A national training agency buys light robot arms by open tender for its technical colleges: 250 arms a year, with six joints each. It needs a hollow-shaft robot joint module, with its motor and electronics inside. Cables pass through the middle. When the arm's stop contactor cuts the supply, the joint must hold its load. College technicians must reach the electronics and the holding device with hand tools, without opening greased parts.

The maker is a precision turning shop with an electronics assembly bench. It cannot cut fine gears or wind motors, and tooling for the contract is capped at €10,000.

| Need | Target or limit |
|---|---|
| Volume | 1,500 a year |
| Torque: rated, peak, momentary | 9.6, 34, 66 N·m (rated is about 3.3 kg at 0.3 m) |
| Speed | 180°/s, turning endlessly |
| Holding, power off | At least 20 N·m |
| Play at 0.3 m | At most 0.1 mm |
| Output angle at switch-on | Within 0.1°, no homing |
| Supply | 48 V DC, 80 W rated |
| Harness | XT30 power and 3-way JST GH CAN plugs, chained from joint to joint |
| Moving link | 8 M3 screws on a 43 mm circle, 52 mm pilot |
| Fixed link | 8 M3 screws on a 64 mm circle, 70 mm pilot; seat 4 mm behind the moving link's, hollowed 4 mm deep between the screws |
| Body | 70 mm diameter to suit the links; films may add 0.5 mm |
| Length with sockets | At most 85 mm |
| Clear bore | At least 9 mm |
| Mass | At most 1.2 kg |
| Surroundings | Indoors, 10 to 35 °C, IP20; at most 60 °C to the touch on an aluminium link |
| Price | €750 delivered |

## Design

**What the torque asks of a 70 mm body**

At 180°/s the output turns at 30 rpm. Rated output power is 9.6 × 3.14 = 30 W. The links fix the diameter, so length is the only free dimension.

| Drive | At the brief's limits | Result |
|---|---|---|
| Motor straight on the output | A 50 × 8 mm stator gives 0.3 N·m. A 64 mm one gives (64/50)² × 0.3 = 0.49 N·m per 8 mm, so 9.6 N·m needs a 156 mm stack | Too long |
| Planetary gear | 3 arcmin of play moves the load 0.26 mm at 0.3 m | Too loose |
| Strain wave gear | 15 arcsec, an estimate, is 0.02 mm at 0.3 m | Chosen |

A size 14 hat-type unit suits both bolt circles and leaves the middle open. It comes matched with its crossed roller bearing. The shop cannot cut these teeth, so the unit is bought.

**Ratio and motor**

At 70% gear efficiency, 101:1 needs 9.6/(101 × 0.7) = 0.14 N·m from the motor at rated load and 0.48 N·m at peak. A ratio of 51:1 would double the current and raise copper loss (101/51)² = 3.9 times, in a body that already struggles to lose heat. So 101:1 it is, with the rotor at 3,030 rpm.

| Load path | Needs | Has |
|---|---|---|
| Motor, rated | 0.14 N·m | 0.3 N·m |
| Motor, peak | 0.48 N·m | 0.9 N·m, an estimate |
| Motor leads, peak | 5.4 A at 0.089 N·m/A | 6.5 A plug |
| Gear | 9.6 / 34 / 66 N·m | The same ratings, taken from a like module |
| Output bearing | 2 × 66/0.0535 = 2.5 kN if the momentary load tilts it | About 7 kN radially, an estimate |
| Moving link's joint | 66 N·m | 8 × 3 kN × 21.5 mm × 0.14 friction = 72 N·m |
| Fixed link's joint | 66 N·m | 8 × 3 kN × 32 mm × 0.14 friction = 108 N·m |

The link's own screws pass through the output flange into the gear's steel ring, so no aluminium thread holds the moving link.

**Holding on the fast side**

A brake on the output would need 20 N·m. On the rotor it needs 20/101 = 0.2 N·m. A bought spring-applied brake, 46 × 9.5 mm, gives 0.4 N·m: 35 N × 2 faces × 16.25 mm × 0.35 friction. That holds 40 N·m at the output. Its disc slides on a hexagon of the shaft, 18 mm across flats.

**Reading both shafts from one board**

An encoder beside the output would need wires past the gear and another board, which the €750 price can ill afford. Instead, a steel tube brings the output's rotation back through the hollow rotor. It also guards the cables, with a 10.8 mm bore. Two magnet rings lie concentric under one board: the inner on the tube, the outer on the rotor. The inner ring's narrow poles want a 0.3 mm gap and the outer's 0.6 mm, so the inner ring sits 0.3 mm higher. A small bearing in the cover steadies the tube's end.

**Why the body splits in three**

The 50 mm stator cannot pass either rotor bearing seat, which are 27 mm. The body therefore divides behind the motor. The motor housing takes the stator and front bearing, the middle ring takes the rear bearing and brake, and the cover closes over the boards.

The wave generator is rigid, with no coupling to forgive offset. Both spigots are therefore 55.01 mm js6 transition fits, and the bearing bores lie within 0.015 mm of them. The front bearing locates the rotor. The rear one floats under a 25 N wave spring. Gear thrust at 66 N·m is about 2 × 66/0.0356 × 0.07 × tan 20° = 94 N, so the front bearing's plate sees about 120 N.

**Shells without dies**

Dies for three shells would break the €10,000 cap, and every seat would still need turning. Bar stock needs only chucks and drill jigs.

| Piece | Material | Process | What it asks of the shape |
|---|---|---|---|
| Motor housing, middle ring, rear cover | Aluminium 6061-T6 | Turn, mill, anodise | Related seats cut in one chucking where possible |
| Bearing plate | Aluminium 6061-T6 | Turn, drill | Pilot and seal bore from one side |
| Output flange | Aluminium 7075-T6 | Turn, mill, hard anodise | Masked fits |
| Rotor shaft | Steel 42CrMo4 | Turn, mill, harden, grind | Diameters stepping down to the gear end |
| Cable tube | Steel S355 | Turn from drawn tube | Three outside seats |
| Motor encoder hub | Steel 11SMnPb30 | Turn, mill, blacken | Open ring seat |
| Output encoder hub | Brass C360 | Turn, drill | Ring seat and bore in one chucking |
| Two boards | FR4 | Etch, place, reflow | Notches for leads and cover pillars |
| Thermal pad | Silicone | Die cut | Flat strip |

Gear, motor, brake, bearings, seals, magnet rings and connectors are bought.

**Heat and leads**

Some 20 W of heat, an estimate, must leave at rated load. The bare body has about 0.023 m² of surface. At 10 W/m²K it would rise 87 K, so the link has to take most of the heat. The stator is bonded with epoxy that sets at 120 °C. On cooling to 20 °C the housing shrinks 50 × 11×10⁻⁶ × 100 = 0.055 mm more than the core and presses on the bond. A soft pad leads the transistors' heat into the cover.

Three phase and two thermistor leads rise through a slot in the middle ring. They run at 24.6 mm radius, outside the brake at 23 mm, to one plug on the driver board. None of them crosses the moving joint. Power and CAN sockets come in pairs, so joints chain.

**Assembly and repair**

1. Bond the stator into the housing. Lower in the rotor, then screw down the middle ring.
2. From the front, fit the front bearing, its plate, the gear and the wave generator.
3. From the rear, drop in the spring and brake. Pass the flange and tube through from the front.
4. Fit the encoder hubs, boards, plugs and cover.

For repair, four M2 screws free the cover; one lies under the warranty label, which has to be broken. The tube slides out of its bearing, so no puller is needed to reach the boards. Below them, the output hub comes off two set screws and the motor hub off two puller threads. Three screws then free the brake. Nothing else holds the load, so the arm must be propped before the joint is opened. The gear stays shut.

**Check against the brief**

The driver must test the brake at each switch-on, and shut it before heat cuts the current. Neither is in the model yet or has been tried, and the heat limit isn't measured yet, so both still hold up the joint's release. The arm still lacks a prop for repair and an assessed stop, and must not go to the colleges without them. Its builder must work out the prop's height and load from the arm's links and their weight.

| Target | Verdict |
|---|---|
| 1,500 a year | Not shown: 9 turned pieces × 1,500 = 13,500 a year, for which the shop's machine hours have to be worked out |
| 9.6 / 34 / 66 N·m | Not shown yet: the gear's ratings come from a like module, with nothing in hand, so its maker must confirm them. Rated torque is 3.26 kg at 0.3 m. The link joint has only 9% in hand at 66 N·m, on assumed preload and friction, so its tightening torque must be set by a slip test |
| 180°/s, endless | Met by the joint alone: 3,030/101 = 30 rpm, no stop. Missed with the harness inside: cables through the bore will twist and set the practical limit. A question for the buyer: which joints must turn endlessly with cables inside, and so need a slip ring, which the model still lacks? Its place, and the current of all the joints beyond it, then have to be worked out |
| Hold 20 N·m | Met: 40 N·m at the brake's rating |
| Play 0.1 mm | To be tested; 0.02 mm expected |
| Angle within 0.1° | Missed as drawn: 19 bits resolve 0.0007°, but play of 0.025 mm under the ring and 0.015 mm under its hub can put it 0.04 mm off centre, or 0.18° at its 13 mm track. Each joint's error must be mapped against the motor encoder and stored, or the ring centred more closely, and then tested. Field strength at the chips needs checking too |
| 48 V, 80 W | Met by estimate: 30 W out plus 20 W heat |
| Harness | Met: two sockets of each kind |
| Link interfaces | Met: 8 M3 on 43 and 64 mm circles, 52 and 70 mm pilots, seats 4 mm apart; four gear screw heads stand 3 mm out, inside the 4 mm hollows |
| 70 mm body | Met: 70.2 mm over the tape |
| Length 85 mm | Met: 76.3 mm to the sockets |
| Bore 9 mm | Met: 10.8 mm |
| Mass 1.2 kg | Met by estimate: 1.08 kg, the mass of a like module |
| IP20 | Met: the window is 12 mm on its short side, under the 12.5 mm probe, and the sockets fill it too closely for a finger |
| 60 °C to the touch | To be tested on a link, which must add about 20/(10 × 25) − 0.023 = 0.057 m² of surface. Bare, the body would reach 35 + 87 = 122 °C, so before the shell passes 60 °C the driver must stop the joint, shut the brake and only then cut the current, or a loaded arm would sink. The thermistor reads the winding, so its limit must be set by measuring the shell |
| Hand-tool repair | Met for access, with a small screw puller. Refitting the brake also takes 12 V to hold it released |
| €750 | Not costed; turned shells, bought gear and one board for both encoders serve it. Parts, work and delivery must be priced before release, and the jigs and pad die set against the €10,000 cap |

Some weak spots stay open:
- The inner encoder gap is only 0.3 mm, so the shop's faces that set it are held to ±0.02 mm. The whole stack, with the heights of gear, ring and chip, has to be added up before release.
- The brake's stroke is 0.1 mm new and worn out at 0.15 mm. A worn brake could drop the arm, so at each switch-on the driver must load the shut brake with 20/101 = 0.2 N·m, both ways, and refuse to start if it slips or then fails to open.
- The tube and its bearing are held by press fits alone. Their grip in warm aluminium must be worked out at the loosest fit.
- Cutting the supply closes the brake, but this is no certified safe stop. The arm's builder must assess the whole stop, from contactor to brake, before trainees work within reach. The arm's supply needs a braking resistor set under 55 V.

design.py (build123d, millimetres) builds the pieces and their assembly, and ends with product, the parts list, where each made piece names the folder of its shop programs. Its other words: bodies: what moves as one, the first standing still; joins: how the copies of a body hold; joints: a tree, each at 0 in the pose drawn; couples: gears, screws, belts and cables; cables: drawn only; order: each copy with the way it comes from, and how far; show: about six seconds of the product at work; stands: false if it is held, hung or bolted down; mounted: what a wall, door or bench holds; part_of: the larger machine; in_place: wound, tied or threaded where it sits; yearly: how many are made in a year; spec: the ratings, loads, sizes and flows of such a product; drives: what moves each axis; tools: tool points with their payload; unit: two parts of one bought reducer or screw; tolerances: datums, sizes and fits that matter, by piece. Part 1 of 2:

FILE: design.py
"""Hollow-shaft joint module, 70 mm frame, 101:1, standing on its output face."""

import math

from build123d import *


# Body, from the output face up
FRAME_D, BORE_D = 70, 10.8
RING_Z, RING_H, FLEX_T = 4, 14, 2.5
HOUSING_H, MIDDLE_H, COVER_H = 25.5, 14, 11
FLEX_Z = RING_Z + RING_H
HOUSING_Z = FLEX_Z + FLEX_T
MIDDLE_Z = HOUSING_Z + HOUSING_H
COVER_Z = MIDDLE_Z + MIDDLE_H
TOP_Z = COVER_Z + COVER_H
EDGE, LEAD_IN, BREAK = 0.3, 0.4, 0.15
PILOT_PLAY, GLUE_PLAY, STATOR_PLAY, SLIDE_PLAY = 0.03, 0.05, 0.1, 0.05  # on diameter
BEARING_PRESS, BEARING_SLIP, LIP_PRESS, RIM_PRESS, TUBE_PRESS = 0.01, 0.02, 0.8, 0.2, 0.04  # on diameter
CENTRING_PRESS = 0.01  # the wave generator is rigid, so its seat and both spigots are tight transition fits, which only centre
CLEARANCE = {2: 2.4, 2.5: 2.9, 3: 3.4}
COUNTERBORE = {2: 4, 2.5: 5, 3: 6}
COUNTERSINK = {2: 4.6}
PITCH = {2: 0.4, 2.5: 0.45, 3: 0.5}
SOCKET_HEAD = {2: (3.8, 1.5), 2.5: (4.5, 2), 3: (5.5, 2.5)}  # ISO 4762 head and key
SUNK_HEAD = {2: (4.5, 1.3)}  # ISO 10642 head and key

# Hole circles: radius, count, first angle
GEAR_SCREWS = (32, 4, -22.5)
GEAR_HOLES = (GEAR_SCREWS[0], 8, 10)
COVER_SCREWS = (31.5, 4, 45)
MIDDLE_SCREWS = (30, 4, 0)
BOARD_SCREWS = (28.5, 4, -22.5)
ENCODER_SCREWS = (BOARD_SCREWS[0], 2, 112.5)
BOARD_PINS = [(29.5, 1, 11), (29.5, 1, 200)]  # not opposite, so that the boards go on one way only
PLATE_SCREWS = (19, 4, 45)
BRAKE_SCREWS = (21, 3, 90)
FLANGE_SCREWS = (21.5, 8, 0)
LINK_HOLES = (FLANGE_SCREWS[0], 8, 22.5)  # size 14 gear unit, 8 x M3 on 43, 72 N m: the moving link's screws pass the flange into the circular spline
CAM_PULLERS, HUB_PULLERS = (10.2, 2, 90), (11, 2, 0)  # M2 and M2.5 for a puller
GEAR_DOWEL, MIDDLE_DOWEL, FLANGE_DOWEL = (32, 1, 0), (31, 1, 20), (FLANGE_SCREWS[0], 1, 13)
DOWEL_D, DOWEL_L, DOWEL_SEAT, DOWEL_PROUD = 2, 6, 4, 2
BOARD_PIN_L, PIN_DRILL, PIN_DRILLED = 10, 1.8, 5
GEAR_THREAD, MIDDLE_THREAD, TOP_THREAD, PLATE_THREAD, PLATE_DRILLED = 10, 6.5, 7.5, 3.2, 3.9  # depths

# Strain wave gear, size 14, hat type
FLANGE_T, SPLINE_TOP = 5, 17
RACE_D, RACE_Z, RACE_V, RACE_GAP = 53.5, 12.5, 2.55, 0.5
ROLLER_D, ROLLER_L, ROLLERS = 3.5, 3.2, 40
OUTPUT_SEAL = (49, 57, 3)
SPLINE_PILOT, SPLINE_BORE, SPLINE_THREAD = 37, 36, 5.5
TEETH_Z, TEETH_H, TEETH_D = 7.5, 7, 35.8
FLEX_BORE, FLEX_WALL, DIAPHRAGM = 34, 0.3, 0.4
FLEX_PILOT, FLEX_PILOT_H = 57, 0.8
WAVE_Z, WAVE_H, CAM_WEB, CAM_RECESS = 8, 6, 4, 22.5
CAM_MAJOR, CAM_MINOR, WAVE_RACE, WAVE_BALLS = 25.4, 24.6, 1, 19
FLANGE_RING, GEAR_RING, PLATE_RING = (SPLINE_PILOT, 0.6), (56.5, 1), (27, 1)  # O-rings: bore, cord
GLAND_DEEP, GLAND_WIDE = 0.75, 1.4  # in cords
RATIO = 202 // (202 - 200)

# Motor and rotor bearings
STATOR_D, STATOR_BORE, STATOR_Z, STACK, SLOTS = 50, 34, 31, 8, 18
YOKE_D, TOOTH_W, SHOE_T, SLOT_MOUTH = 45.6, 2.8, 0.8, 1.2
COIL_W, END_TURN = 5.8, 2.5
ROTOR_D, ROTOR_BORE, ROTOR_H, MAGNET_T, MAGNET_W, POLES = 33.2, 27, 9, 1.6, 3.9, 20
ROTOR_Z = STATOR_Z + (STACK - ROTOR_H) / 2
ROTOR_BEARING, TUBE_BEARING, INPUT_SEAL, TUBE_SEAL = (20, 27, 4), (12, 18, 4), (19, 27, 4), (16, 22, 3)  # bore, outside, width
FRONT_BEARING_Z, REAR_BEARING_Z, SEAL_Z = 23, 40.5, 15
SNAP_T, SNAP_W, SNAP_SLOT, CAM_GROOVE_D, JOURNAL_GROOVE_D = 1.2, 1.75, 1.3, 16.4, 19.2  # snap rings SW 17 and SW 20
SPRING_GAP, SPRING_T, SPRING_PRESS, SPRING_BORE, SPRING_D = 1, 0.25, 0.1, 23.6, 26.6

# Brake
BRAKE_Z = REAR_BEARING_Z + ROTOR_BEARING[2] + SPRING_GAP
BRAKE_D, BRAKE_BORE, BRAKE_H, POT_H, BRAKE_GRIP, HEAD_SLOT = 46, 22.4, 9.5, 5.5, 5, 4.4
BRAKE_COIL = (27, 37, 4.3)
ARMATURE_T, DISC_T, DISC_D, DISC_AIR, END_PLATE_BORE = 1.4, 0.6, 37, 0.05, 28  # the air at the disc's two faces is the armature's stroke
LINING = (END_PLATE_BORE, DISC_D, 0.3)
DISC_HUB_D, DISC_HUB_H, DISC_LEAD_IN = 21.6, 3, 1
BRAKE_POSTS, POST_D = (21, 3, 60), 3
BRAKE_SPRINGS, BRAKE_SPRING_D, BRAKE_SPRING_L = (20.8, 3, 30), 2.6, 4

# Motor housing
NOTCH_W, NOTCH_H, NOTCH_DEEP, NOTCH_R = 6, 1.5, 2.5, 1.5
SPIGOT_D, FRONT_SPIGOT, REAR_SPIGOT = 55, 1.7, 3.5
PLATE_D, PLATE_T = 46, FRONT_BEARING_Z - HOUSING_Z
SHOULDER_D, SHOULDER_T, STATOR_LEDGE = 25, 1, 0.8
GLUE_GROOVE_W, GLUE_GROOVE_DEEP = 2, 0.3

# Middle ring
MIDDLE_BORE, REGISTER_D, REGISTER_H, BRAKE_RECESS, BEARING_BOSS_D = 52, 67, 1, 1.2, 31
MIDDLE_SINK = 4
WIRE_SLOT_R, WIRE_SLOT_W, WIRE_SLOT_ANGLE, WIRE_SLOT_TOP = 24.3, 4, 32, 1

# Rear cover
BOSS_D, BOSS_H, COVER_HOLE = 28.4, 3, 11.2
COVER_T, COVER_SINK = 1.5, 2.8
COVER_CLEARANCE = 2.2  # ISO 273 fine: a shank has no more play than its head has in the narrow counterbore
WINDOW_AT, WINDOW_W, WINDOW_L, WINDOW_R = (4, -24), 20, 12, 1
LAMP_AT, LAMP_D = (16.4, -21.8), 2.7
CAVITY_D, PILLAR_R, PILLAR_BLEND, INNER_BOSS_D = 66.6, 3, 2.5, 22
LIP_T, RELIEF_D, RELIEF_H = 0.9, 16, 0.5
TUBE_BEARING_Z, TUBE_FLOAT = TOP_Z + BOSS_H - LIP_T - RELIEF_H - TUBE_BEARING[2], 0.6

# Rotor shaft
SHAFT_Z, SHAFT_TOP, SHAFT_BORE, LIP_LEAD_IN = 4.5, 56.5, 14, 0.5
CAM_SEAT, CAM_FLATS, CAM_SEAT_Z, JOURNAL_Z = 17, 16.2, 7.5, 20.2
ABUTMENT_D, COLLAR_D, COLLAR_T = 22, 29, 1.5
DISC_SEAT, DISC_FLATS, DISC_FLATS_Z = 19.6, 18, 50
MOTOR_HUB_SEAT, MOTOR_HUB_FLAT, MOTOR_HUB_Z = 17, 8, 54  # the flat is measured from the axis

# Output flange and cable tube
FLANGE_D, FLANGE_PILOT_H, FLANGE_SINK, FLANGE_LAND_D, SEAL_AIR = 52, 1.8, 3.2, 48.4, 0.5
TUBE_D, TUBE_Z, OUTPUT_HUB_SEAT, OUTPUT_HUB_Z = 13.4, 0.8, 12.7, 57
TUBE_FLAT, TUBE_FLAT_Z = 6.1, 61  # under each set screw, measured from the axis
TUBE_TOP = TUBE_BEARING_Z + TUBE_BEARING[2]

# Encoders and boards
MAGNET_RING_Z, MAGNET_RING_T = 58, 1.5
OUTPUT_RING, MOTOR_RING = (17, 29), (30, 44)
POLE_PAIRS, OUTPUT_POLES, MOTOR_POLES = 32, (1.28, 3.6), (2, 4)  # iC-MU and iC-MU200: pole width on the master track, and from there in to the nonius track
OUTPUT_READER_R, MOTOR_READER_R = (POLE_PAIRS * width / math.pi - apart / 2 for width, apart in (OUTPUT_POLES, MOTOR_POLES))
HUB_T, HUB_SLEEVE, HUB_LIP, MOTOR_HUB_D = 1, 27, 1, 45.6
OUTPUT_HUB_H, OUTPUT_SLEEVE, SET_SCREW_Z, SET_SCREW_ANGLES = 7.5, 16, 5.7, (0, 90)
ENCODER_Z, ENCODER_T, ENCODER_D, ENCODER_HOLE = COVER_Z + REGISTER_H, 1, 64, 17
SPACER = (2.2, 4, 3)
DRIVER_Z, DRIVER_T, DRIVER_D, DRIVER_HOLE = ENCODER_Z + ENCODER_T + SPACER[2], 1.6, 66, 15
DRIVER_TOP = DRIVER_Z + DRIVER_T
BOARD_HOLE, PIN_HOLE, PILLAR_AIR, BOARD_CORNER = 2.2, 2.1, 0.5, 1
MOTOR_NOTCH_W, BRAKE_NOTCH_W = 14, 6
DRIVER_NOTCH_X, ENCODER_NOTCH_X = 21.7, 23.2  # the encoder board keeps the leads off the turning hub
OUTPUT_READER_AT, OUTPUT_READER = (0, -OUTPUT_READER_R), (5, 5, 0.9)
MOTOR_READER_AT, MOTOR_READER = (MOTOR_READER_R, 0), (7, 7, 0.9)
OUTPUT_GAP = 0.3  # the output ring's narrow poles want their chip closer than the motor ring's do
OUTPUT_RING_Z = ENCODER_Z - OUTPUT_READER[2] - OUTPUT_GAP - MAGNET_RING_T
STACK_AT, STACK_BODY = (13, -11), (4.8, 3.8, 2.2)
FET_ROW, FET_PITCH, FET = (-5.5, 18.5), 4.8, (3.3, 3.3, 1)
FET_AT = [(FET_ROW[0] + (k - 2.5) * FET_PITCH, FET_ROW[1]) for k in range(6)]
PAD_L, PAD_W, PAD_T = 29, 4.5, 2.5
LOCK_X, LOCK_PITCH, LOCK_L, LOCK_H, PLUG_L, PLUG_PROUD = 15.6, 2, 7.6, 2, 5.5, 1
LATCH_AT, BARB = 3, 0.3
LEAD_R, PHASE_WIRE, FINE_WIRE = 24.6, 1.2, 0.8

# Sockets in the window: AMASS XT30UPB-M and JST BM03B-GHS
XT30_W, XT30_L, XT30_H, XT30_WALL, XT30_DEEP, XT30_KEY = 5.2, 10.2, 9.7, 0.6, 6.8, 1.4
XT30_PITCH, XT30_PIN, XT30_TAIL, XT30_HOLE = 5, 2, 1.6, 1.8
POWER_AT = [(x, WINDOW_AT[1]) for x in (-2.8, 2.8)]
POWER_PINS = [(x, y + side * XT30_PITCH / 2) for x, y in POWER_AT for side in (1, -1)]
GH_W, GH_L, GH_H, GH_PITCH = 7, 4.25, 4.05, 1.25
SIGNAL_AT = [(9.6, y) for y in (-21.7, -27.4)]

# Tape and labels
TAPE_Z, TAPE_W, FILM_T, LABEL_D = 17.8, 4, 0.1, 10
SEAL_LABEL_AT, CHECK_LABEL_AT = (-20, 21.2), (-17, 10)

UP = (Align.CENTER, Align.CENTER, Align.MIN)
DOWN = (Align.CENTER, Align.CENTER, Align.MAX)


def spots(*circles):
    """The centres of hole circles."""
    return [(radius * math.cos(a), radius * math.sin(a)) for radius, count, first in circles for a in (math.radians(first + 360 * k / count) for k in range(count))]


def on(circle, z):
    return [(x, y, z) for x, y in spots(circle)]


def chamfered(corners):
    """A closed half section of (diameter, z) or (diameter, z, chamfer), with its chamfers cut."""
    points = []
    for before, (d, z, *size), after in zip(corners[-1:] + corners, corners, corners[1:] + corners[:1]):
        for other in (before, after) if size else ():
            share = size[0] / math.hypot((other[0] - d) / 2, other[1] - z)
            points.append((d + (other[0] - d) * share, z + (other[1] - z) * share))
        if not size:
            points.append((d, z))
    return points


def half_section(corners):
    with BuildSketch(Plane.XZ) as sketch:
        with BuildLine():
            Polyline([(d / 2, z) for d, z in chamfered(corners)], close=True)
        make_face()
    return sketch.sketch


def ring_section(bore, outside, width, z=0):
    return half_section([(bore, z), (outside, z), (outside, z + width), (bore, z + width)])


def tap_drill(size):
    return size - PITCH[size]


def drill_depth(size, thread):
    return thread + 3 * PITCH[size]


def drilled_hole(d, depth):
    """Down from z = 0, ending in the drill's point."""
    with BuildPart(mode=Mode.PRIVATE) as hole:
        revolve(half_section([(0, 0), (d, 0), (d, -depth), (0, -depth - d / 2 / math.tan(math.radians(70)))]), Axis.Z)
    return hole.part


def tapped_hole(size, thread, drilled=None):
    with BuildPart(mode=Mode.PRIVATE) as hole:
        add(drilled_hole(tap_drill(size), drilled or drill_depth(size, thread)))
        Cylinder(size / 2, thread, align=DOWN)
    return hole.part


def reamed_hole():
    with BuildPart(mode=Mode.PRIVATE) as hole:
        add(drilled_hole(PIN_DRILL, PIN_DRILLED))
        Cylinder(DOWEL_D / 2, DOWEL_SEAT, align=DOWN)
    return hole.part


def from_below(circle, z):
    return Locations([Location(p, (180, 0, 0)) for p in on(circle, z)])


def double_d(d, flats):
    with BuildSketch(mode=Mode.PRIVATE) as sketch:
        Circle(d / 2)
        Rectangle(d, flats, mode=Mode.INTERSECT)
    return sketch.sketch


def single_d(d, flat):
    with BuildSketch(mode=Mode.PRIVATE) as sketch:
        Circle(d / 2)
        with Locations((0, flat + d / 2)):
            Rectangle(d, d, mode=Mode.SUBTRACT)
    return sketch.sketch


def blunt_hexagon(d, flats):
    with BuildSketch(mode=Mode.PRIVATE) as sketch:
        Circle(d / 2)
        RegularPolygon(flats / 2, 6, major_radius=False, mode=Mode.INTERSECT)
    return sketch.sketch


# ---- Turned pieces: each half section runs from the front of the bore round the outside and back through the bore

WALL_TOP = PLATE_T + ROTOR_BEARING[2] + SHOULDER_T
STATOR_SEAT, STATOR_SEAT_Z = STATOR_D + STATOR_PLAY, STATOR_Z - HOUSING_Z
GLUE_GROOVE_Z = STATOR_SEAT_Z + (STACK - GLUE_GROOVE_W) / 2
PILOT_FLOOR = HOUSING_H - REAR_SPIGOT - 1
PLATE_GLAND_D, PLATE_GLAND_Z = PLATE_RING[0] + 2 * GLAND_WIDE * PLATE_RING[1], PLATE_T + GLAND_DEEP * PLATE_RING[1]
SPIGOT = SPIGOT_D + CENTRING_PRESS
HOUSING_FRONT = [(PLATE_D, -FRONT_SPIGOT, EDGE), (SPIGOT, -FRONT_SPIGOT, EDGE), (SPIGOT, 0), (FRAME_D, 0, EDGE), (FRAME_D, HOUSING_H, EDGE)]
HOUSING_REAR_BORE = [(SPIGOT_D, HOUSING_H, LEAD_IN), (SPIGOT_D, PILOT_FLOOR), (STATOR_SEAT, PILOT_FLOOR, LEAD_IN), (STATOR_SEAT, STATOR_SEAT_Z),
                     (STATOR_D - 2 * STATOR_LEDGE, STATOR_SEAT_Z), (STATOR_D - 2 * STATOR_LEDGE, WALL_TOP), (SHOULDER_D, WALL_TOP, BREAK)]
HOUSING_FRONT_BORE = [(SHOULDER_D, WALL_TOP - SHOULDER_T), (ROTOR_BEARING[1], WALL_TOP - SHOULDER_T), (ROTOR_BEARING[1], PLATE_GLAND_Z, EDGE),
                      (PLATE_GLAND_D, PLATE_GLAND_Z), (PLATE_GLAND_D, PLATE_T), (PLATE_D, PLATE_T)]
HOUSING = HOUSING_FRONT + HOUSING_REAR_BORE + HOUSING_FRONT_BORE


def make_motor_housing():
    with BuildPart() as housing:
        revolve(half_section(HOUSING), Axis.Z)
        revolve(ring_section(STATOR_D, STATOR_SEAT + 2 * GLUE_GROOVE_DEEP, GLUE_GROOVE_W, GLUE_GROOVE_Z), Axis.Z, mode=Mode.SUBTRACT)
        with BuildSketch():  # pry notches
            with Locations((0, -FRAME_D / 2), (0, FRAME_D / 2)):
                RectangleRounded(NOTCH_W, 2 * NOTCH_DEEP, NOTCH_R)
        extrude(amount=NOTCH_H, mode=Mode.SUBTRACT)
        for circle in (GEAR_HOLES, GEAR_SCREWS):
            with from_below(circle, 0):
                add(tapped_hole(3, GEAR_THREAD), mode=Mode.SUBTRACT)
        with from_below(GEAR_DOWEL, 0):
            add(drilled_hole(DOWEL_D, DOWEL_SEAT), mode=Mode.SUBTRACT)
        with from_below(PLATE_SCREWS, PLATE_T):  # blind, so that no grease reaches the motor
            add(tapped_hole(2, PLATE_THREAD, PLATE_DRILLED), mode=Mode.SUBTRACT)
        with Locations(on(MIDDLE_SCREWS, HOUSING_H)):
            add(tapped_hole(2.5, MIDDLE_THREAD), mode=Mode.SUBTRACT)
        with Locations(on(MIDDLE_DOWEL, HOUSING_H)):
            add(drilled_hole(DOWEL_D, DOWEL_SEAT), mode=Mode.SUBTRACT)
    return housing.part


MIDDLE_TOP, MIDDLE_FLOOR, MIDDLE_NOSE = MIDDLE_H + REGISTER_H, BRAKE_Z - MIDDLE_Z, REAR_BEARING_Z - MIDDLE_Z
MIDDLE = [(ROTOR_BEARING[1], MIDDLE_NOSE, LEAD_IN), (BEARING_BOSS_D, MIDDLE_NOSE, EDGE), (BEARING_BOSS_D, -REAR_SPIGOT), (SPIGOT, -REAR_SPIGOT, LEAD_IN), (SPIGOT, 0),
          (FRAME_D, 0, EDGE), (FRAME_D, MIDDLE_H - 0.05, EDGE), (REGISTER_D - PILOT_PLAY, MIDDLE_H - 0.05), (REGISTER_D - PILOT_PLAY, MIDDLE_TOP, EDGE), (MIDDLE_BORE, MIDDLE_TOP, LEAD_IN),
          (MIDDLE_BORE, MIDDLE_FLOOR + BRAKE_RECESS), (BRAKE_D, MIDDLE_FLOOR + BRAKE_RECESS, EDGE), (BRAKE_D, MIDDLE_FLOOR), (ROTOR_BEARING[1], MIDDLE_FLOOR, EDGE)]


def make_middle_ring():
    with BuildPart() as ring:
        revolve(half_section(MIDDLE), Axis.Z)
        with BuildSketch(Plane.XY.offset(WIRE_SLOT_TOP)):
            with BuildLine(mode=Mode.PRIVATE):
                way = CenterArc((0, 0), WIRE_SLOT_R, 180 - WIRE_SLOT_ANGLE / 2, WIRE_SLOT_ANGLE)
            SlotArc(way, WIRE_SLOT_W)
        extrude(amount=WIRE_SLOT_TOP + REAR_SPIGOT, dir=(0, 0, -1), mode=Mode.SUBTRACT)
        with Locations(on(MIDDLE_SCREWS, MIDDLE_TOP)):
            CounterBoreHole(CLEARANCE[2.5] / 2, COUNTERBORE[2.5] / 2, MIDDLE_SINK)
        with Locations([(x, y, MIDDLE_TOP) for x, y in spots(COVER_SCREWS, BOARD_SCREWS, ENCODER_SCREWS)]):
            add(tapped_hole(2, TOP_THREAD), mode=Mode.SUBTRACT)
        with Locations([(x, y, MIDDLE_TOP) for x, y in spots(*BOARD_PINS)]):
            add(reamed_hole(), mode=Mode.SUBTRACT)
        with Locations(on(BRAKE_SCREWS, MIDDLE_FLOOR)):
            Hole(2 / 2)
        with from_below(MIDDLE_DOWEL, 0):
            add(drilled_hole(DOWEL_D, DOWEL_SEAT), mode=Mode.SUBTRACT)
    return ring.part


CEILING, BOSS_TOP, INNER_BOSS_Z = COVER_H - COVER_T, COVER_H + BOSS_H, TUBE_BEARING_Z - COVER_Z
PILLAR_BORE, BEARING_SEAT = 2 * (COVER_SCREWS[0] - PILLAR_R), TUBE_BEARING[1] - BEARING_PRESS
COVER = [(REGISTER_D, 0, EDGE), (FRAME_D, 0, EDGE), (FRAME_D, COVER_H, LEAD_IN), (BOSS_D, COVER_H), (BOSS_D - 2 * BOSS_H, BOSS_TOP), (COVER_HOLE, BOSS_TOP, BREAK),
         (COVER_HOLE, BOSS_TOP - LIP_T), (RELIEF_D, BOSS_TOP - LIP_T), (RELIEF_D, BOSS_TOP - LIP_T - RELIEF_H), (BEARING_SEAT, BOSS_TOP - LIP_T - RELIEF_H),
         (BEARING_SEAT, INNER_BOSS_Z, LEAD_IN), (PILLAR_BORE - 1, INNER_BOSS_Z), (PILLAR_BORE - 1, REGISTER_H), (REGISTER_D, REGISTER_H)]


def blend_angle(d, pillar, blend):
    """From a pillar to the centre of the blend between it and a wall of diameter d, in degrees about the axis."""
    reach, circle = d / 2 - blend, COVER_SCREWS[0]
    return math.degrees(math.acos((reach**2 + circle**2 - (pillar + blend) ** 2) / (2 * reach * circle)))


def scalloped(d, pillar, blend):
    """A disc that clears the cover's four screw pillars."""
    turn, centre = blend_angle(d, pillar, blend), Vector(COVER_SCREWS[0], 0)
    wall = Vector(d / 2, 0).rotate(Axis.Z, turn)
    foot = centre + (Vector(d / 2 - blend, 0).rotate(Axis.Z, turn) - centre).normalized() * pillar
    with BuildSketch(mode=Mode.PRIVATE) as notch:
        with BuildLine():
            RadiusArc(centre - Vector(pillar, 0), foot, pillar)
            RadiusArc(foot, wall, -blend)
            Polyline(wall, wall * 1.1, (1.1 * d / 2, 0))
            mirror(about=Plane.XZ)
        make_face()
    with BuildSketch(mode=Mode.PRIVATE) as sketch:
        Circle(d / 2)
        with PolarLocations(0, *COVER_SCREWS[1:]):
            add(notch.sketch, mode=Mode.SUBTRACT)
    return sketch.sketch


def make_rear_cover():
    with BuildPart() as cover:
        revolve(half_section(COVER), Axis.Z)
        with BuildSketch(Plane.XY.offset(REGISTER_H)):
            add(scalloped(CAVITY_D, PILLAR_R, PILLAR_BLEND))
            Circle(INNER_BOSS_D / 2, mode=Mode.SUBTRACT)
        extrude(amount=CEILING - REGISTER_H, mode=Mode.SUBTRACT)
        with BuildSketch(Plane.XY.offset(CEILING)):
            with Locations(WINDOW_AT):
                RectangleRounded(WINDOW_W, WINDOW_L, WINDOW_R)
            with Locations(LAMP_AT):
                Circle(LAMP_D / 2)
        extrude(amount=COVER_T, mode=Mode.SUBTRACT)
        with Locations(on(COVER_SCREWS, COVER_H)):
            CounterBoreHole(COVER_CLEARANCE / 2, COUNTERBORE[2] / 2, COVER_SINK)
    return cover.part


NOSE_D, NOSE_Z, PLATE_BORE = INPUT_SEAL[1] + 4, SEAL_Z - HOUSING_Z, ROTOR_BEARING[0] + 1
PLATE = [(INPUT_SEAL[1], NOSE_Z, LEAD_IN), (NOSE_D, NOSE_Z, LEAD_IN), (NOSE_D, 0), (PLATE_D - PILOT_PLAY, 0, EDGE), (PLATE_D - PILOT_PLAY, PLATE_T, EDGE), (SHOULDER_D, PLATE_T),
         (SHOULDER_D, PLATE_T - SNAP_T - 0.5), (PLATE_BORE, PLATE_T - SNAP_T - 0.5, BREAK), (PLATE_BORE, NOSE_Z + INPUT_SEAL[2], BREAK), (INPUT_SEAL[1], NOSE_Z + INPUT_SEAL[2])]


def make_bearing_plate():
    with BuildPart() as plate:
        revolve(half_section(PLATE), Axis.Z)
        with from_below(PLATE_SCREWS, 0):
            CounterSinkHole(CLEARANCE[2] / 2, COUNTERSINK[2] / 2, PLATE_T, 90)
    return plate.part


JOURNAL, CAM_D, MAGNET_SEAT, HUB_SEAT = ROTOR_BEARING[0] + BEARING_PRESS, CAM_SEAT + CENTRING_PRESS, ROTOR_BORE - GLUE_PLAY, MOTOR_HUB_SEAT - GLUE_PLAY
CAM_SHOULDER, FRONT_SHOULDER, REAR_JOURNAL_TOP = WAVE_Z + WAVE_H, FRONT_BEARING_Z + ROTOR_BEARING[2], REAR_BEARING_Z + ROTOR_BEARING[2] + 0.5
# Both seal tracks are smaller than the seats behind them, so that cam, bearing and snap rings pass without touching
SHAFT = [(d, z - SHAFT_Z, *size) for d, z, *size in [
    (SHAFT_BORE, SHAFT_Z, BREAK), (TUBE_SEAL[0], SHAFT_Z, LIP_LEAD_IN), (TUBE_SEAL[0], CAM_SEAT_Z), (CAM_D, CAM_SEAT_Z, EDGE), (CAM_D, CAM_SHOULDER),
    (INPUT_SEAL[0], CAM_SHOULDER, EDGE), (INPUT_SEAL[0], JOURNAL_Z), (JOURNAL, JOURNAL_Z, EDGE), (JOURNAL, FRONT_SHOULDER), (ABUTMENT_D, FRONT_SHOULDER),
    (ABUTMENT_D, ROTOR_Z - COLLAR_T, 0.5), (COLLAR_D, ROTOR_Z - COLLAR_T, BREAK), (COLLAR_D, ROTOR_Z, BREAK), (MAGNET_SEAT, ROTOR_Z), (MAGNET_SEAT, ROTOR_Z + ROTOR_H, LEAD_IN),
    (ABUTMENT_D, ROTOR_Z + ROTOR_H), (ABUTMENT_D, REAR_BEARING_Z), (JOURNAL, REAR_BEARING_Z), (JOURNAL, REAR_JOURNAL_TOP), (DISC_SEAT, REAR_JOURNAL_TOP + 0.5),
    (DISC_SEAT, MOTOR_HUB_Z, LEAD_IN), (HUB_SEAT, MOTOR_HUB_Z), (HUB_SEAT, SHAFT_TOP, EDGE), (SHAFT_BORE, SHAFT_TOP, EDGE)]]
SHAFT_L = SHAFT_TOP - SHAFT_Z
SHAFT_GROOVES = [(CAM_GROOVE_D, CAM_SHOULDER - CAM_WEB - SNAP_SLOT - SHAFT_Z), (JOURNAL_GROOVE_D, FRONT_BEARING_Z - SNAP_SLOT - SHAFT_Z)]  # root, lower flank


def make_rotor_shaft():
    flats = [(double_d(JOURNAL, CAM_FLATS), SHAFT_Z, CAM_SHOULDER), (blunt_hexagon(JOURNAL, DISC_FLATS), DISC_FLATS_Z, MOTOR_HUB_Z),
             (single_d(JOURNAL, MOTOR_HUB_FLAT - GLUE_PLAY), MOTOR_HUB_Z, SHAFT_TOP)]  # for wave generator, brake disc and encoder hub
    with BuildPart() as shaft:
        revolve(half_section(SHAFT), Axis.Z)
        for root, z in SHAFT_GROOVES:
            revolve(ring_section(root, COLLAR_D, SNAP_SLOT, z), Axis.Z, mode=Mode.SUBTRACT)
        for outline, start, end in flats:
            with BuildSketch(Plane.XY.offset(start - SHAFT_Z)):
                Circle(COLLAR_D / 2)
                add(outline, mode=Mode.SUBTRACT)
            extrude(amount=end - start, mode=Mode.SUBTRACT)
    return shaft.part


FLANGE_TOP = FLANGE_T + FLANGE_PILOT_H
TUBE_SEAL_Z = FLANGE_TOP - TUBE_SEAL[2]
FLANGE = [(BORE_D, 0, LEAD_IN), (FLANGE_D, 0, LEAD_IN), (FLANGE_D, FLANGE_T - SEAL_AIR, BREAK), (FLANGE_LAND_D, FLANGE_T - SEAL_AIR), (FLANGE_LAND_D, FLANGE_T, BREAK),
          (SPLINE_PILOT - PILOT_PLAY, FLANGE_T), (SPLINE_PILOT - PILOT_PLAY, FLANGE_TOP, EDGE), (TUBE_SEAL[1], FLANGE_TOP, LEAD_IN), (TUBE_SEAL[1], TUBE_SEAL_Z),
          (TUBE_D - TUBE_PRESS, TUBE_SEAL_Z, BREAK), (TUBE_D - TUBE_PRESS, TUBE_Z), (BORE_D, TUBE_Z)]


def make_output_flange():
    with BuildPart() as flange:
        revolve(half_section(FLANGE), Axis.Z)
        with from_below(FLANGE_SCREWS, 0):
            CounterBoreHole(CLEARANCE[3] / 2, COUNTERBORE[3] / 2, FLANGE_SINK)
        with from_below(LINK_HOLES, 0):
            Hole(CLEARANCE[3] / 2)
        with from_below(FLANGE_DOWEL, 0):
            Hole(DOWEL_D / 2)
    return flange.part


TUBE_SEAT, TUBE_SEAT_Z = TUBE_BEARING[0] - BEARING_SLIP, TUBE_BEARING_Z - TUBE_FLOAT
TUBE = [(d, z - TUBE_Z, *size) for d, z, *size in [
    (BORE_D, TUBE_Z, BREAK), (TUBE_D, TUBE_Z, EDGE), (TUBE_D, OUTPUT_HUB_Z), (OUTPUT_HUB_SEAT - PILOT_PLAY, OUTPUT_HUB_Z), (OUTPUT_HUB_SEAT - PILOT_PLAY, TUBE_SEAT_Z),
    (TUBE_SEAT, TUBE_SEAT_Z), (TUBE_SEAT, TUBE_TOP, EDGE), (BORE_D, TUBE_TOP, BREAK)]]
TUBE_L = TUBE_TOP - TUBE_Z


def make_cable_tube():
    with BuildPart() as tube:
        revolve(half_section(TUBE), Axis.Z)
        with Locations([Rot(Z=a) * Pos(TUBE_FLAT + TUBE_D / 2, 0, TUBE_L) for a in SET_SCREW_ANGLES]):
            Box(TUBE_D, TUBE_D, TUBE_TOP - TUBE_FLAT_Z, align=DOWN, mode=Mode.SUBTRACT)
    return tube.part


RING_SEAT, HUB_WEB_Z = MAGNET_RING_Z - MOTOR_HUB_Z, SHAFT_TOP - MOTOR_HUB_Z
MOTOR_HUB = [(2 * MOTOR_HUB_FLAT - 0.4, 0), (HUB_SLEEVE, 0, EDGE), (HUB_SLEEVE, HUB_WEB_Z - HUB_T), (MOTOR_HUB_D, HUB_WEB_Z - HUB_T, BREAK), (MOTOR_HUB_D, RING_SEAT + HUB_LIP, BREAK),
             (MOTOR_RING[1] + GLUE_PLAY, RING_SEAT + HUB_LIP, EDGE), (MOTOR_RING[1] + GLUE_PLAY, RING_SEAT), (MOTOR_RING[0], RING_SEAT, BREAK), (MOTOR_RING[0], HUB_WEB_Z),
             (2 * MOTOR_HUB_FLAT - 0.4, HUB_WEB_Z)]


def make_motor_encoder_hub():
    with BuildPart() as hub:
        revolve(half_section(MOTOR_HUB), Axis.Z)
        extrude(single_d(MOTOR_HUB_SEAT, MOTOR_HUB_FLAT), HUB_WEB_Z, mode=Mode.SUBTRACT)
        chamfer(hub.faces().sort_by(Axis.Z)[0].inner_wires()[0].edges(), BREAK)
        with Locations(spots(HUB_PULLERS)):
            Hole(2.5 / 2)
    return hub.part


OUTPUT_RING_SEAT = OUTPUT_RING_Z - OUTPUT_HUB_Z
OUTPUT_HUB = [(OUTPUT_HUB_SEAT, 0, BREAK), (OUTPUT_RING[1], 0, BREAK), (OUTPUT_RING[1], OUTPUT_RING_SEAT, BREAK), (OUTPUT_RING[0] - GLUE_PLAY, OUTPUT_RING_SEAT),
              (OUTPUT_RING[0] - GLUE_PLAY, OUTPUT_RING_SEAT + MAGNET_RING_T, BREAK), (OUTPUT_SLEEVE, OUTPUT_RING_SEAT + MAGNET_RING_T), (OUTPUT_SLEEVE, OUTPUT_HUB_H, EDGE),
              (OUTPUT_HUB_SEAT, OUTPUT_HUB_H, BREAK)]


def make_output_encoder_hub():
    with BuildPart() as hub:
        revolve(half_section(OUTPUT_HUB), Axis.Z)
        with Locations([Rot(Z=a) * Location((OUTPUT_SLEEVE / 2, 0, SET_SCREW_Z), (0, 90, 0)) for a in SET_SCREW_ANGLES]):
            Cylinder(2 / 2, OUTPUT_SLEEVE / 2, align=DOWN, mode=Mode.SUBTRACT)
    return hub.part


# ---- Boards and pad

def board_outline(d, hole, notch_x):
    """Round, with notches for the cover's pillars and for the motor's and the brake's leads."""
    with BuildSketch(mode=Mode.PRIVATE) as sketch:
        add(scalloped(d, PILLAR_R + PILLAR_AIR, PILLAR_BLEND))
        for side, width in ((-1, MOTOR_NOTCH_W), (1, BRAKE_NOTCH_W)):
            with Locations((side * (notch_x + d / 4), 0)):
                RectangleRounded(d / 2, width, BOARD_CORNER, mode=Mode.SUBTRACT)
        Circle(hole / 2, mode=Mode.SUBTRACT)
    return sketch.sketch


def make_driver_board():
    with BuildPart() as board:
        extrude(board_outline(DRIVER_D, DRIVER_HOLE, DRIVER_NOTCH_X), DRIVER_T)
        with Locations(spots(BOARD_SCREWS, *BOARD_PINS)):
            Hole(BOARD_HOLE / 2)
        with Locations(POWER_PINS):
            Hole(XT30_HOLE / 2)
    return board.part


def make_encoder_board():
    with BuildPart() as board:
        extrude(board_outline(ENCODER_D, ENCODER_HOLE, ENCODER_NOTCH_X), ENCODER_T)
        with Locations(spots(BOARD_SCREWS, ENCODER_SCREWS)):
            Hole(BOARD_HOLE / 2)
        with Locations(spots(*BOARD_PINS)):
            Hole(PIN_HOLE / 2)
    return board.part


def make_thermal_pad():
    with BuildPart() as pad:
        with BuildSketch():
            RectangleRounded(PAD_L, PAD_W, BOARD_CORNER)
        extrude(amount=PAD_T)
    return pad.part



def make_outer_ring():
    bore, race, step = RACE_D + RACE_GAP, RACE_Z - RING_Z, FLANGE_T + OUTPUT_SEAL[2] - RING_Z
    mouth = RACE_V - RACE_GAP / 2
    with BuildPart() as ring:
        revolve(half_section([(OUTPUT_SEAL[1], 0, EDGE), (FRAME_D, 0, EDGE), (FRAME_D, RING_H, EDGE), (FLEX_PILOT, RING_H), (FLEX_PILOT, RING_H - 1), (bore, RING_H - 1),
                              (bore, race + mouth), (RACE_D + 2 * RACE_V, race), (bore, race - mouth), (bore, step), (OUTPUT_SEAL[1], step)]), Axis.Z)
        with Locations(spots(GEAR_HOLES, GEAR_SCREWS)):
            Hole(CLEARANCE[3] / 2)
    return ring.part


def make_circular_spline():
    outside, race, top = RACE_D - RACE_GAP, RACE_Z - FLANGE_T, SPLINE_TOP - FLANGE_T
    mouth, step, teeth = RACE_V - RACE_GAP / 2, OUTPUT_SEAL[2] + 0.5, TEETH_Z - FLANGE_T
    rebate_d, rebate = SPLINE_PILOT + 2 * GLAND_WIDE * FLANGE_RING[1], GLAND_DEEP * FLANGE_RING[1]
    with BuildPart() as spline:
        revolve(half_section([(SPLINE_PILOT, rebate), (rebate_d, rebate), (rebate_d, 0), (OUTPUT_SEAL[0], 0, EDGE), (OUTPUT_SEAL[0], step), (outside, step), (outside, race - mouth),
                              (RACE_D - 2 * RACE_V, race), (outside, race + mouth), (outside, top, EDGE), (SPLINE_PILOT, top), (SPLINE_PILOT, teeth + TEETH_H),
                              (SPLINE_BORE, teeth + TEETH_H), (SPLINE_BORE, teeth), (SPLINE_PILOT, teeth)]), Axis.Z)
        for circle in (FLANGE_SCREWS, LINK_HOLES):
            with from_below(circle, 0):
                add(tapped_hole(3, SPLINE_THREAD), mode=Mode.SUBTRACT)
        with from_below(FLANGE_DOWEL, 0):
            Cylinder(DOWEL_D / 2, DOWEL_PROUD + 0.5, align=DOWN, mode=Mode.SUBTRACT)
    return spline.part


def make_crossed_rollers():
    with BuildPart() as rollers:
        revolve(ring_section(RACE_D - RACE_GAP / 2, RACE_D + RACE_GAP / 2, 2 * RACE_V + 1, -RACE_V - 0.5), Axis.Z)  # cage
        for first, lean in ((0, 45), (360 / ROLLERS, -45)):
            with PolarLocations(RACE_D / 2, ROLLERS // 2, first):
                Cylinder(ROLLER_D / 2, ROLLER_L, rotation=(0, lean, 0))
    return rollers.part


def make_flexspline():
    wall_d, mouth = FLEX_BORE + 2 * FLEX_WALL, TEETH_Z - FLEX_Z
    groove = GLAND_DEEP * GEAR_RING[1]
    with BuildPart() as flexspline:
        revolve(half_section([(FLEX_BORE, mouth), (TEETH_D, mouth, EDGE), (TEETH_D, mouth + TEETH_H, EDGE), (wall_d, mouth + TEETH_H), (wall_d, 0, EDGE), (FRAME_D, 0), (FRAME_D, FLEX_T),
                              (SPIGOT_D, FLEX_T, BREAK), (SPIGOT_D, DIAPHRAGM), (FLEX_BORE, DIAPHRAGM, LEAD_IN)]), Axis.Z)
        revolve(ring_section(SPIGOT_D, FLEX_PILOT, FLEX_PILOT_H, -FLEX_PILOT_H), Axis.Z)
        revolve(ring_section(GEAR_RING[0] - 0.4, GEAR_RING[0] + 2.4 * GEAR_RING[1], groove, FLEX_T - groove), Axis.Z, mode=Mode.SUBTRACT)
        with Locations(spots(GEAR_HOLES, GEAR_SCREWS)):
            Hole(CLEARANCE[3] / 2)
        with Locations(spots(GEAR_DOWEL)):
            Hole(DOWEL_D / 2)
    return flexspline.part


def make_wave_generator():
    with BuildPart() as cam:
        with BuildSketch():
            Ellipse(CAM_MAJOR / 2, CAM_MINOR / 2)
            add(double_d(CAM_SEAT, CAM_FLATS + PILOT_PLAY), mode=Mode.SUBTRACT)
        extrude(amount=WAVE_H)
        chamfer(cam.faces().sort_by(Axis.Z)[-1].inner_wires()[0].edges(), EDGE)
        Cylinder(CAM_RECESS / 2, WAVE_H - CAM_WEB, align=UP, mode=Mode.SUBTRACT)
        with Locations(spots(CAM_PULLERS)):
            Hole(2 / 2)
    return cam.part


def make_flexible_bearing():
    inner, outer = CAM_MAJOR + 2 * WAVE_RACE - 0.4, FLEX_BORE - 0.06
    with BuildPart() as bearing:
        with BuildSketch():
            Circle(outer / 2)
            Circle(outer / 2 - WAVE_RACE, mode=Mode.SUBTRACT)
            Circle(inner / 2)
            Ellipse(CAM_MAJOR / 2, CAM_MINOR / 2, mode=Mode.SUBTRACT)
        extrude(amount=WAVE_H)
        with Locations(on(((inner + outer) / 4 - WAVE_RACE / 2, WAVE_BALLS, 5), WAVE_H / 2)):
            Sphere((outer - inner) / 4 - WAVE_RACE / 2 + 0.25)
    return bearing.part



def make_stator_core():
    with BuildPart() as core:
        with BuildSketch():
            Circle(STATOR_BORE / 2 + SHOE_T)
            with PolarLocations(STATOR_BORE / 2, SLOTS, 180 / SLOTS):
                Rectangle(4 * SHOE_T, SLOT_MOUTH, mode=Mode.SUBTRACT)
            with PolarLocations((STATOR_BORE + STATOR_D) / 4, SLOTS):
                Rectangle((STATOR_D - STATOR_BORE) / 2 - SHOE_T, TOOTH_W)
            Circle(STATOR_BORE / 2, mode=Mode.SUBTRACT)
        extrude(amount=STACK)
        revolve(ring_section(YOKE_D, STATOR_D, STACK), Axis.Z)
    return core.part


def make_stator_winding():
    inner, outer = STATOR_BORE / 2 + SHOE_T + 0.2, YOKE_D / 2 - 0.3
    with BuildPart(mode=Mode.PRIVATE) as coil:
        with BuildSketch(Plane.YZ.offset(inner)):
            with Locations((0, STACK / 2)):
                RectangleRounded(COIL_W, STACK + 2 * END_TURN - 0.6, 2)
                Rectangle(TOOTH_W, STACK, mode=Mode.SUBTRACT)
        extrude(amount=outer - inner)
    with BuildPart() as winding:
        with PolarLocations(0, SLOTS):
            add(coil.part)
        revolve(ring_section(2 * outer - 2, 2 * outer + 2, 1.5, STACK + END_TURN - 1.5), Axis.Z)  # links between the coils, with the thermistor
        revolve(ring_section(2 * outer, STATOR_D - 0.2, 2, STACK + END_TURN - 2).rotate(Axis.Z, 180 - WIRE_SLOT_ANGLE / 2), Axis.Z, WIRE_SLOT_ANGLE)  # lead-out
    return winding.part


def make_rotor_yoke():
    with BuildPart() as yoke:
        with BuildSketch():
            RegularPolygon(ROTOR_D / 2 - MAGNET_T, POLES, major_radius=False, rotation=180 / POLES)
            Circle(ROTOR_BORE / 2, mode=Mode.SUBTRACT)
        extrude(amount=ROTOR_H)
        chamfer(yoke.edges().filter_by(GeomType.CIRCLE), EDGE)
    return yoke.part


def make_rotor_magnet():
    with BuildPart() as magnet:
        with BuildSketch():
            Circle(ROTOR_D / 2)
            with Locations((ROTOR_D / 2, 0)):
                Rectangle(2 * MAGNET_T, MAGNET_W, mode=Mode.INTERSECT)
        extrude(amount=ROTOR_H)
    return magnet.part



DISC_Z = POT_H + ARMATURE_T + DISC_AIR + LINING[2]
END_PLATE_Z = DISC_Z + DISC_T + LINING[2] + DISC_AIR


def head_slots():
    """Room for the heads of the brake's screws, open to the rim."""
    with BuildSketch(mode=Mode.PRIVATE) as sketch:
        with PolarLocations(BRAKE_SCREWS[0] + HEAD_SLOT / 2, *BRAKE_SCREWS[1:]):
            SlotCenterToCenter(HEAD_SLOT, HEAD_SLOT)
    return sketch.sketch


def make_brake_body():
    with BuildPart() as body:
        revolve(half_section([(BRAKE_BORE, 0), (BRAKE_D - PILOT_PLAY, 0, EDGE), (BRAKE_D - PILOT_PLAY, POT_H), (BRAKE_BORE, POT_H)]), Axis.Z)
        revolve(ring_section(*BRAKE_COIL, POT_H - BRAKE_COIL[2]), Axis.Z, mode=Mode.SUBTRACT)
        with Locations(on(BRAKE_SPRINGS, POT_H)):
            Cylinder(BRAKE_SPRING_D / 2 + 0.1, BRAKE_SPRING_L, align=DOWN, mode=Mode.SUBTRACT)
        with Locations(on(BRAKE_POSTS, POT_H)):
            Cylinder(POST_D / 2, END_PLATE_Z - POT_H, align=UP)
        revolve(ring_section(END_PLATE_BORE, BRAKE_D, BRAKE_H - END_PLATE_Z, END_PLATE_Z), Axis.Z)
        extrude(Pos(Z=BRAKE_GRIP) * head_slots(), BRAKE_H, mode=Mode.SUBTRACT)
        with Locations(spots(BRAKE_SCREWS)):
            Hole(CLEARANCE[2] / 2)
    return body.part


def make_brake_armature():
    with BuildPart() as armature:
        revolve(ring_section(BRAKE_BORE, BRAKE_D, ARMATURE_T), Axis.Z)
        with PolarLocations(BRAKE_POSTS[0] + POST_D / 2, *BRAKE_POSTS[1:]):
            Box(2 * POST_D + 0.2, POST_D + 0.2, ARMATURE_T, align=UP, mode=Mode.SUBTRACT)
        extrude(head_slots(), ARMATURE_T, mode=Mode.SUBTRACT)
    return armature.part


def make_brake_disc():
    """Steel, with a lining bonded to each face. Its hub slides on the shaft's hexagon, at 8 MPa under full torque, and the brake's bore keeps it within reach of the lead-in."""
    bore, foot = DISC_FLATS - 0.2, DISC_T - DISC_HUB_H
    with BuildPart() as disc:
        revolve(half_section([(bore, foot, DISC_LEAD_IN), (DISC_HUB_D, foot), (DISC_HUB_D, 0), (DISC_D, 0), (DISC_D, DISC_T), (bore, DISC_T)]), Axis.Z)
        extrude(blunt_hexagon(DISC_SEAT + SLIDE_PLAY, DISC_FLATS + SLIDE_PLAY), DISC_HUB_H, both=True, mode=Mode.SUBTRACT)
    return disc.part


# ---- Standard parts

def make_ring(bore, outside, width):
    with BuildPart() as ring:
        revolve(ring_section(bore, outside, width), Axis.Z)
    return ring.part


def make_magnet_ring(bore, outside):
    with BuildPart() as ring:
        revolve(half_section([(bore, 0, BREAK), (outside, 0, BREAK), (outside, MAGNET_RING_T), (bore, MAGNET_RING_T)]), Axis.Z)
    return ring.part


def ball_track(bore, outside, width):
    """Pitch radius and ball radius of a thin-section bearing."""
    return (bore + outside) / 4, 0.135 * (outside - bore)


def make_inner_race(bore, outside, width):
    land, (pitch, ball) = bore + 0.32 * (outside - bore), ball_track(bore, outside, width)
    with BuildPart() as race:
        revolve(half_section([(bore, 0, 0.2), (land, 0), (land, width), (bore, width, 0.2)]), Axis.Z)
        with Locations((0, 0, width / 2)):
            Torus(pitch, ball + 0.02, mode=Mode.SUBTRACT)
    return race.part


def make_outer_race(bore, outside, width):
    """With its two shields and its balls."""
    shield, land, (pitch, ball) = bore + 0.32 * (outside - bore) + 0.3, outside - 0.32 * (outside - bore), ball_track(bore, outside, width)
    with BuildPart() as race:
        revolve(half_section([(land, 0), (outside, 0, 0.2), (outside, width, 0.2), (land, width)]), Axis.Z)
        for z in (0.2, width - 0.5):
            revolve(ring_section(shield, land, 0.3, z), Axis.Z)
        with Locations((0, 0, width / 2)):
            with PolarLocations(pitch, round(2 * pitch)):
                Sphere(ball)
    return race.part


def make_lip_seal(bore, outside, width):
    """Its back is up and its lip points down; lip and rim have their free sizes."""
    lip, rim = bore - LIP_PRESS, outside + RIM_PRESS
    with BuildPart() as seal:
        revolve(half_section([(lip, 0.8), (bore + 0.8, 0.3), (bore + 2, 0.3), (bore + 2, width - 0.9), (outside - 1.8, width - 0.9), (outside - 1.8, 0), (rim, 0),
                              (rim, width, EDGE), (bore + 0.8, width), (bore + 0.8, 1.8)]), Axis.Z)
    return seal.part


def make_o_ring(bore, cord):
    with BuildPart() as ring:
        Torus((bore + cord) / 2, cord / 2)
    return ring.part


def make_snap_ring(bore):
    with BuildPart() as ring:
        revolve(ring_section(bore, bore + 2 * SNAP_W, SNAP_T).rotate(Axis.Z, 6), Axis.Z, 348)
    return ring.part


def make_wave_spring():
    rise = SPRING_GAP - SPRING_T + 2 * SPRING_PRESS
    rims = [Edge.make_spline([Vector(x, y, rise * (1 + math.cos(3 * math.atan2(y, x))) / 2) for x, y in spots((d / 2, 36, 0))], periodic=True) for d in (SPRING_BORE, SPRING_D)]
    with BuildPart() as spring:
        add(Solid.extrude(Face.make_surface_from_curves(*rims), (0, 0, SPRING_T)))
    return spring.part


def key_socket(key, top, depth):
    with BuildPart(mode=Mode.PRIVATE) as socket:
        with BuildSketch(Plane.XY.offset(top)):
            RegularPolygon(key / 2, 6, major_radius=False)
        extrude(amount=-depth)
    return socket.part


def make_cap_screw(d, length):
    head, key = SOCKET_HEAD[d]
    with BuildPart() as screw:
        revolve(half_section([(0, -length), (d, -length, 0.12 * d), (d, 0), (head, 0), (head, d, 0.1 * d), (0, d)]), Axis.Z)
        add(key_socket(key, d, 0.55 * d), mode=Mode.SUBTRACT)
    return screw.part


def make_sunk_screw(d, length):
    head, key = SUNK_HEAD[d]
    with BuildPart() as screw:
        revolve(half_section([(0, -length), (d, -length, 0.1 * d), (d, (d - head) / 2), (head, 0), (0, 0)]), Axis.Z)
        add(key_socket(key, 0, 0.44 * d), mode=Mode.SUBTRACT)
    return screw.part

def make_set_screw(d, length):
    with BuildPart() as screw:
        revolve(half_section([(0, -length), (d, -length, 0.12 * d), (d, 0), (0, 0)]), Axis.Z)
        add(key_socket(0.45 * d, 0, 0.4 * length), mode=Mode.SUBTRACT)
    return screw.part


def make_dowel():
    bore = 0.6 * DOWEL_D
    with BuildPart() as dowel:
        revolve(half_section([(bore, 0), (DOWEL_D, 0, 0.25), (DOWEL_D, DOWEL_L, 0.25), (bore, DOWEL_L)]), Axis.Z, 345)
    return dowel.part


def make_board_pin():
    with BuildPart() as pin:
        revolve(half_section([(0, 0), (DOWEL_D, 0, 0.2), (DOWEL_D, BOARD_PIN_L, 0.2), (0, BOARD_PIN_L)]), Axis.Z)
    return pin.part


def make_block(length, width, height):
    with BuildPart() as block:
        Box(length, width, height, align=UP)
    return block.part



def xt30_outline(inset):
    """The keyed outline of the XT30, with its bevelled end toward -y."""
    with BuildSketch(mode=Mode.PRIVATE) as sketch:
        Rectangle(XT30_W - 2 * inset, XT30_L - 2 * inset)
        chamfer(sketch.vertices().group_by(Axis.Y)[0], XT30_KEY - inset / 2)
        fillet(sketch.vertices(), 0.5)
    return sketch.sketch


def make_power_socket():
    with BuildPart() as socket:
        extrude(xt30_outline(0), XT30_H)
        extrude(Pos(Z=XT30_H) * xt30_outline(XT30_WALL), -XT30_DEEP, mode=Mode.SUBTRACT)
        with GridLocations(0, XT30_PITCH, 1, 2):
            Hole(XT30_TAIL / 2)
    return socket.part


def make_power_pin():
    floor, tip = XT30_H - XT30_DEEP, XT30_H - 0.5
    with BuildPart() as pin:
        revolve(half_section([(0, -DRIVER_T - 1), (XT30_TAIL, -DRIVER_T - 1, 0.2), (XT30_TAIL, floor), (XT30_PIN, floor), (XT30_PIN, tip, 0.5), (0, tip)]), Axis.Z)
        with Locations((0, 0, tip)):
            Box(0.25, XT30_PIN, 4, align=DOWN, mode=Mode.SUBTRACT)
    return pin.part


def make_signal_socket():
    with BuildPart() as socket:
        with BuildSketch():
            Rectangle(GH_W, GH_L)
            with Locations((-GH_W / 2, GH_L / 2), (GH_W / 2, GH_L / 2)):
                Rectangle(1, 2.4, mode=Mode.SUBTRACT)
        extrude(amount=GH_H)
        with BuildSketch(Plane.XY.offset(GH_H)):
            with Locations((0, 0.8)):
                Rectangle(4.8, 1.4)
            with GridLocations(4.2, 0, 2, 1):
                Rectangle(0.6, 1.2)  # keyways
            with Locations((-1.1, -1.2), (1.1, -1.2)):
                Rectangle(1.1, 0.7)  # latch windows
        extrude(amount=-3, mode=Mode.SUBTRACT)
        with Locations([(k * GH_PITCH, 1.1, 1) for k in (-1, 0, 1)]):
            Box(0.25, 0.8, GH_H - 1.6, align=UP)
    return socket.part


def lock_width(ways):
    return (ways - 1) * LOCK_PITCH + 3


def make_lock_socket(ways):
    """Molex Pico-Lock 2.0 header, its mouth toward +x; the plug's rib keys it, and its barbs catch in the sides."""
    with BuildPart() as socket:
        Box(LOCK_L, lock_width(ways) + 3, LOCK_H, align=UP)
        add(Pos(LOCK_L / 2 + PLUG_PROUD) * make_lock_plug(ways), mode=Mode.SUBTRACT)
    return socket.part


def make_lock_plug(ways):
    side = lock_width(ways) / 2
    with BuildPart(mode=Mode.PRIVATE) as plug:
        with BuildSketch(Plane.XY.offset(0.2)):
            with BuildLine():
                Polyline((0, 0), (0, side), (-LATCH_AT, side), (-LATCH_AT, side + BARB), (-LATCH_AT - 4 * BARB, side), (-PLUG_L, side), (-PLUG_L, 0))
                mirror(about=Plane.XZ)
            make_face()
        extrude(amount=LOCK_H - 0.4)
        with Locations((-PLUG_L / 2, side, 0.2)):
            Box(PLUG_L, 1, 0.7, align=UP)
    return plug.part


def make_stack_socket():
    with BuildPart() as socket:
        Box(*STACK_BODY, align=UP)
        with Locations((0, 0, SPACER[2] - STACK_BODY[2])):
            Box(STACK_BODY[0] - 1.2, STACK_BODY[1] - 1.6, STACK_BODY[2], align=UP, mode=Mode.SUBTRACT)
    return socket.part


def make_stack_plug():
    with BuildPart() as plug:
        Box(STACK_BODY[0], STACK_BODY[1], SPACER[2] - STACK_BODY[2], align=UP)
        Box(STACK_BODY[0] - 1.2, STACK_BODY[1] - 1.6, STACK_BODY[2], align=UP)
    return plug.part


def make_tape():
    with BuildPart() as tape:
        revolve(ring_section(FRAME_D, FRAME_D + 2 * FILM_T, TAPE_W), Axis.Z)
        with Locations((0, -FRAME_D / 2, HOUSING_Z - TAPE_Z)):
            Box(NOTCH_W, NOTCH_DEEP, TAPE_W, align=UP, mode=Mode.SUBTRACT)
    return tape.part


def make_label():
    with BuildPart() as label:
        Cylinder(LABEL_D / 2, FILM_T, align=UP)
    return label.part


# ---- Leads

def riser(d, finish, side, y, start):
    """A lead that rises outside brake and encoder rings and turns in to its plug on the driver."""
    x, plug, z = math.sqrt(LEAD_R**2 - y**2), LOCK_X + LOCK_L / 2 + PLUG_PROUD, DRIVER_TOP + LOCK_H / 2
    stops = [*start(side * x), ((side * x, y, z - x + plug), (0, 0, 1)), ((side * plug, y, z), (-side, 0, 0))]
    return {"d": d, "finish": finish, "through": [["housing", list(p), list(w)] for p, w in stops]}


def motor_lead(d, finish, way):
    y = (2.5 - way) * LOCK_PITCH
    return riser(d, finish, -1, y, lambda x: [((x, y, STATOR_Z + STACK + END_TURN), (0, 0, 1))])


def brake_lead(finish, way):
    y = (0.5 - way) * LOCK_PITCH
    return riser(FINE_WIRE, finish, 1, y, lambda x: [((BRAKE_D / 2, y, BRAKE_Z + POT_H / 2), (1, 0, 1)), ((x, y, BRAKE_Z + POT_H + 1), (0, 0, 1))])


if __name__ == "__main__":
    hanging = Rot(X=180)
    dowel, rotor_inner, rotor_outer = make_dowel(), make_inner_race(*ROTOR_BEARING), make_outer_race(*ROTOR_BEARING)
    magnet, brake_spring, spacer = make_rotor_magnet(), make_ring(BRAKE_SPRING_D - 0.8, BRAKE_SPRING_D, BRAKE_SPRING_L), make_ring(*SPACER)
    gear_screw, flange_screw, middle_screw, rear_screw = make_cap_screw(3, 25), make_cap_screw(3, 6), make_cap_screw(2.5, 16), make_cap_screw(2, 12)
    plate_screw, brake_screw, encoder_screw, set_screw = make_sunk_screw(2, 5), make_cap_screw(2, 8), make_cap_screw(2, 5), make_set_screw(2, 2)
    power_socket, power_pin, signal_socket, fet = make_power_socket(), make_power_pin(), make_signal_socket(), make_block(*FET)
    lining, board_pin = make_ring(*LINING), make_board_pin()
    motor_side, brake_side = Rot(Z=180) * Pos(LOCK_X, 0, DRIVER_TOP), Pos(LOCK_X, 0, DRIVER_TOP)
    assembly = Compound(children=[
        Pos(Z=HOUSING_Z) * make_motor_housing(),  # Motor housing-1
        Pos(Z=MIDDLE_Z) * make_middle_ring(),  # Middle ring-1
        Pos(Z=COVER_Z) * make_rear_cover(),  # Rear cover-1
        Pos(Z=HOUSING_Z) * make_bearing_plate(),  # Bearing plate-1
        Pos(Z=SHAFT_Z) * make_rotor_shaft(),  # Rotor shaft-1
        Pos(Z=0) * make_output_flange(),  # Output flange-1
        Pos(Z=TUBE_Z) * make_cable_tube(),  # Cable tube-1
        Pos(Z=MOTOR_HUB_Z) * make_motor_encoder_hub(),  # Motor encoder hub-1
        Pos(Z=OUTPUT_HUB_Z) * make_output_encoder_hub(),  # Output encoder hub-1
        Pos(Z=ENCODER_Z) * make_encoder_board(),  # Encoder board-1
        Pos(Z=DRIVER_Z) * make_driver_board(),  # Driver board-1
        Pos(*FET_ROW, COVER_Z + CEILING - PAD_T) * make_thermal_pad(),  # Thermal pad-1
        Pos(Z=RING_Z) * make_outer_ring(),  # Output bearing ring-1
        Pos(Z=RACE_Z) * make_crossed_rollers(),  # Crossed rollers-1
        Pos(Z=FLANGE_T) * make_circular_spline(),  # Circular spline-1
        Pos(Z=FLEX_Z) * make_flexspline(),  # Flexspline-1
        Pos(Z=WAVE_Z) * make_wave_generator(),  # Wave generator-1
        Pos(Z=WAVE_Z) * make_flexible_bearing(),  # Wave bearing-1
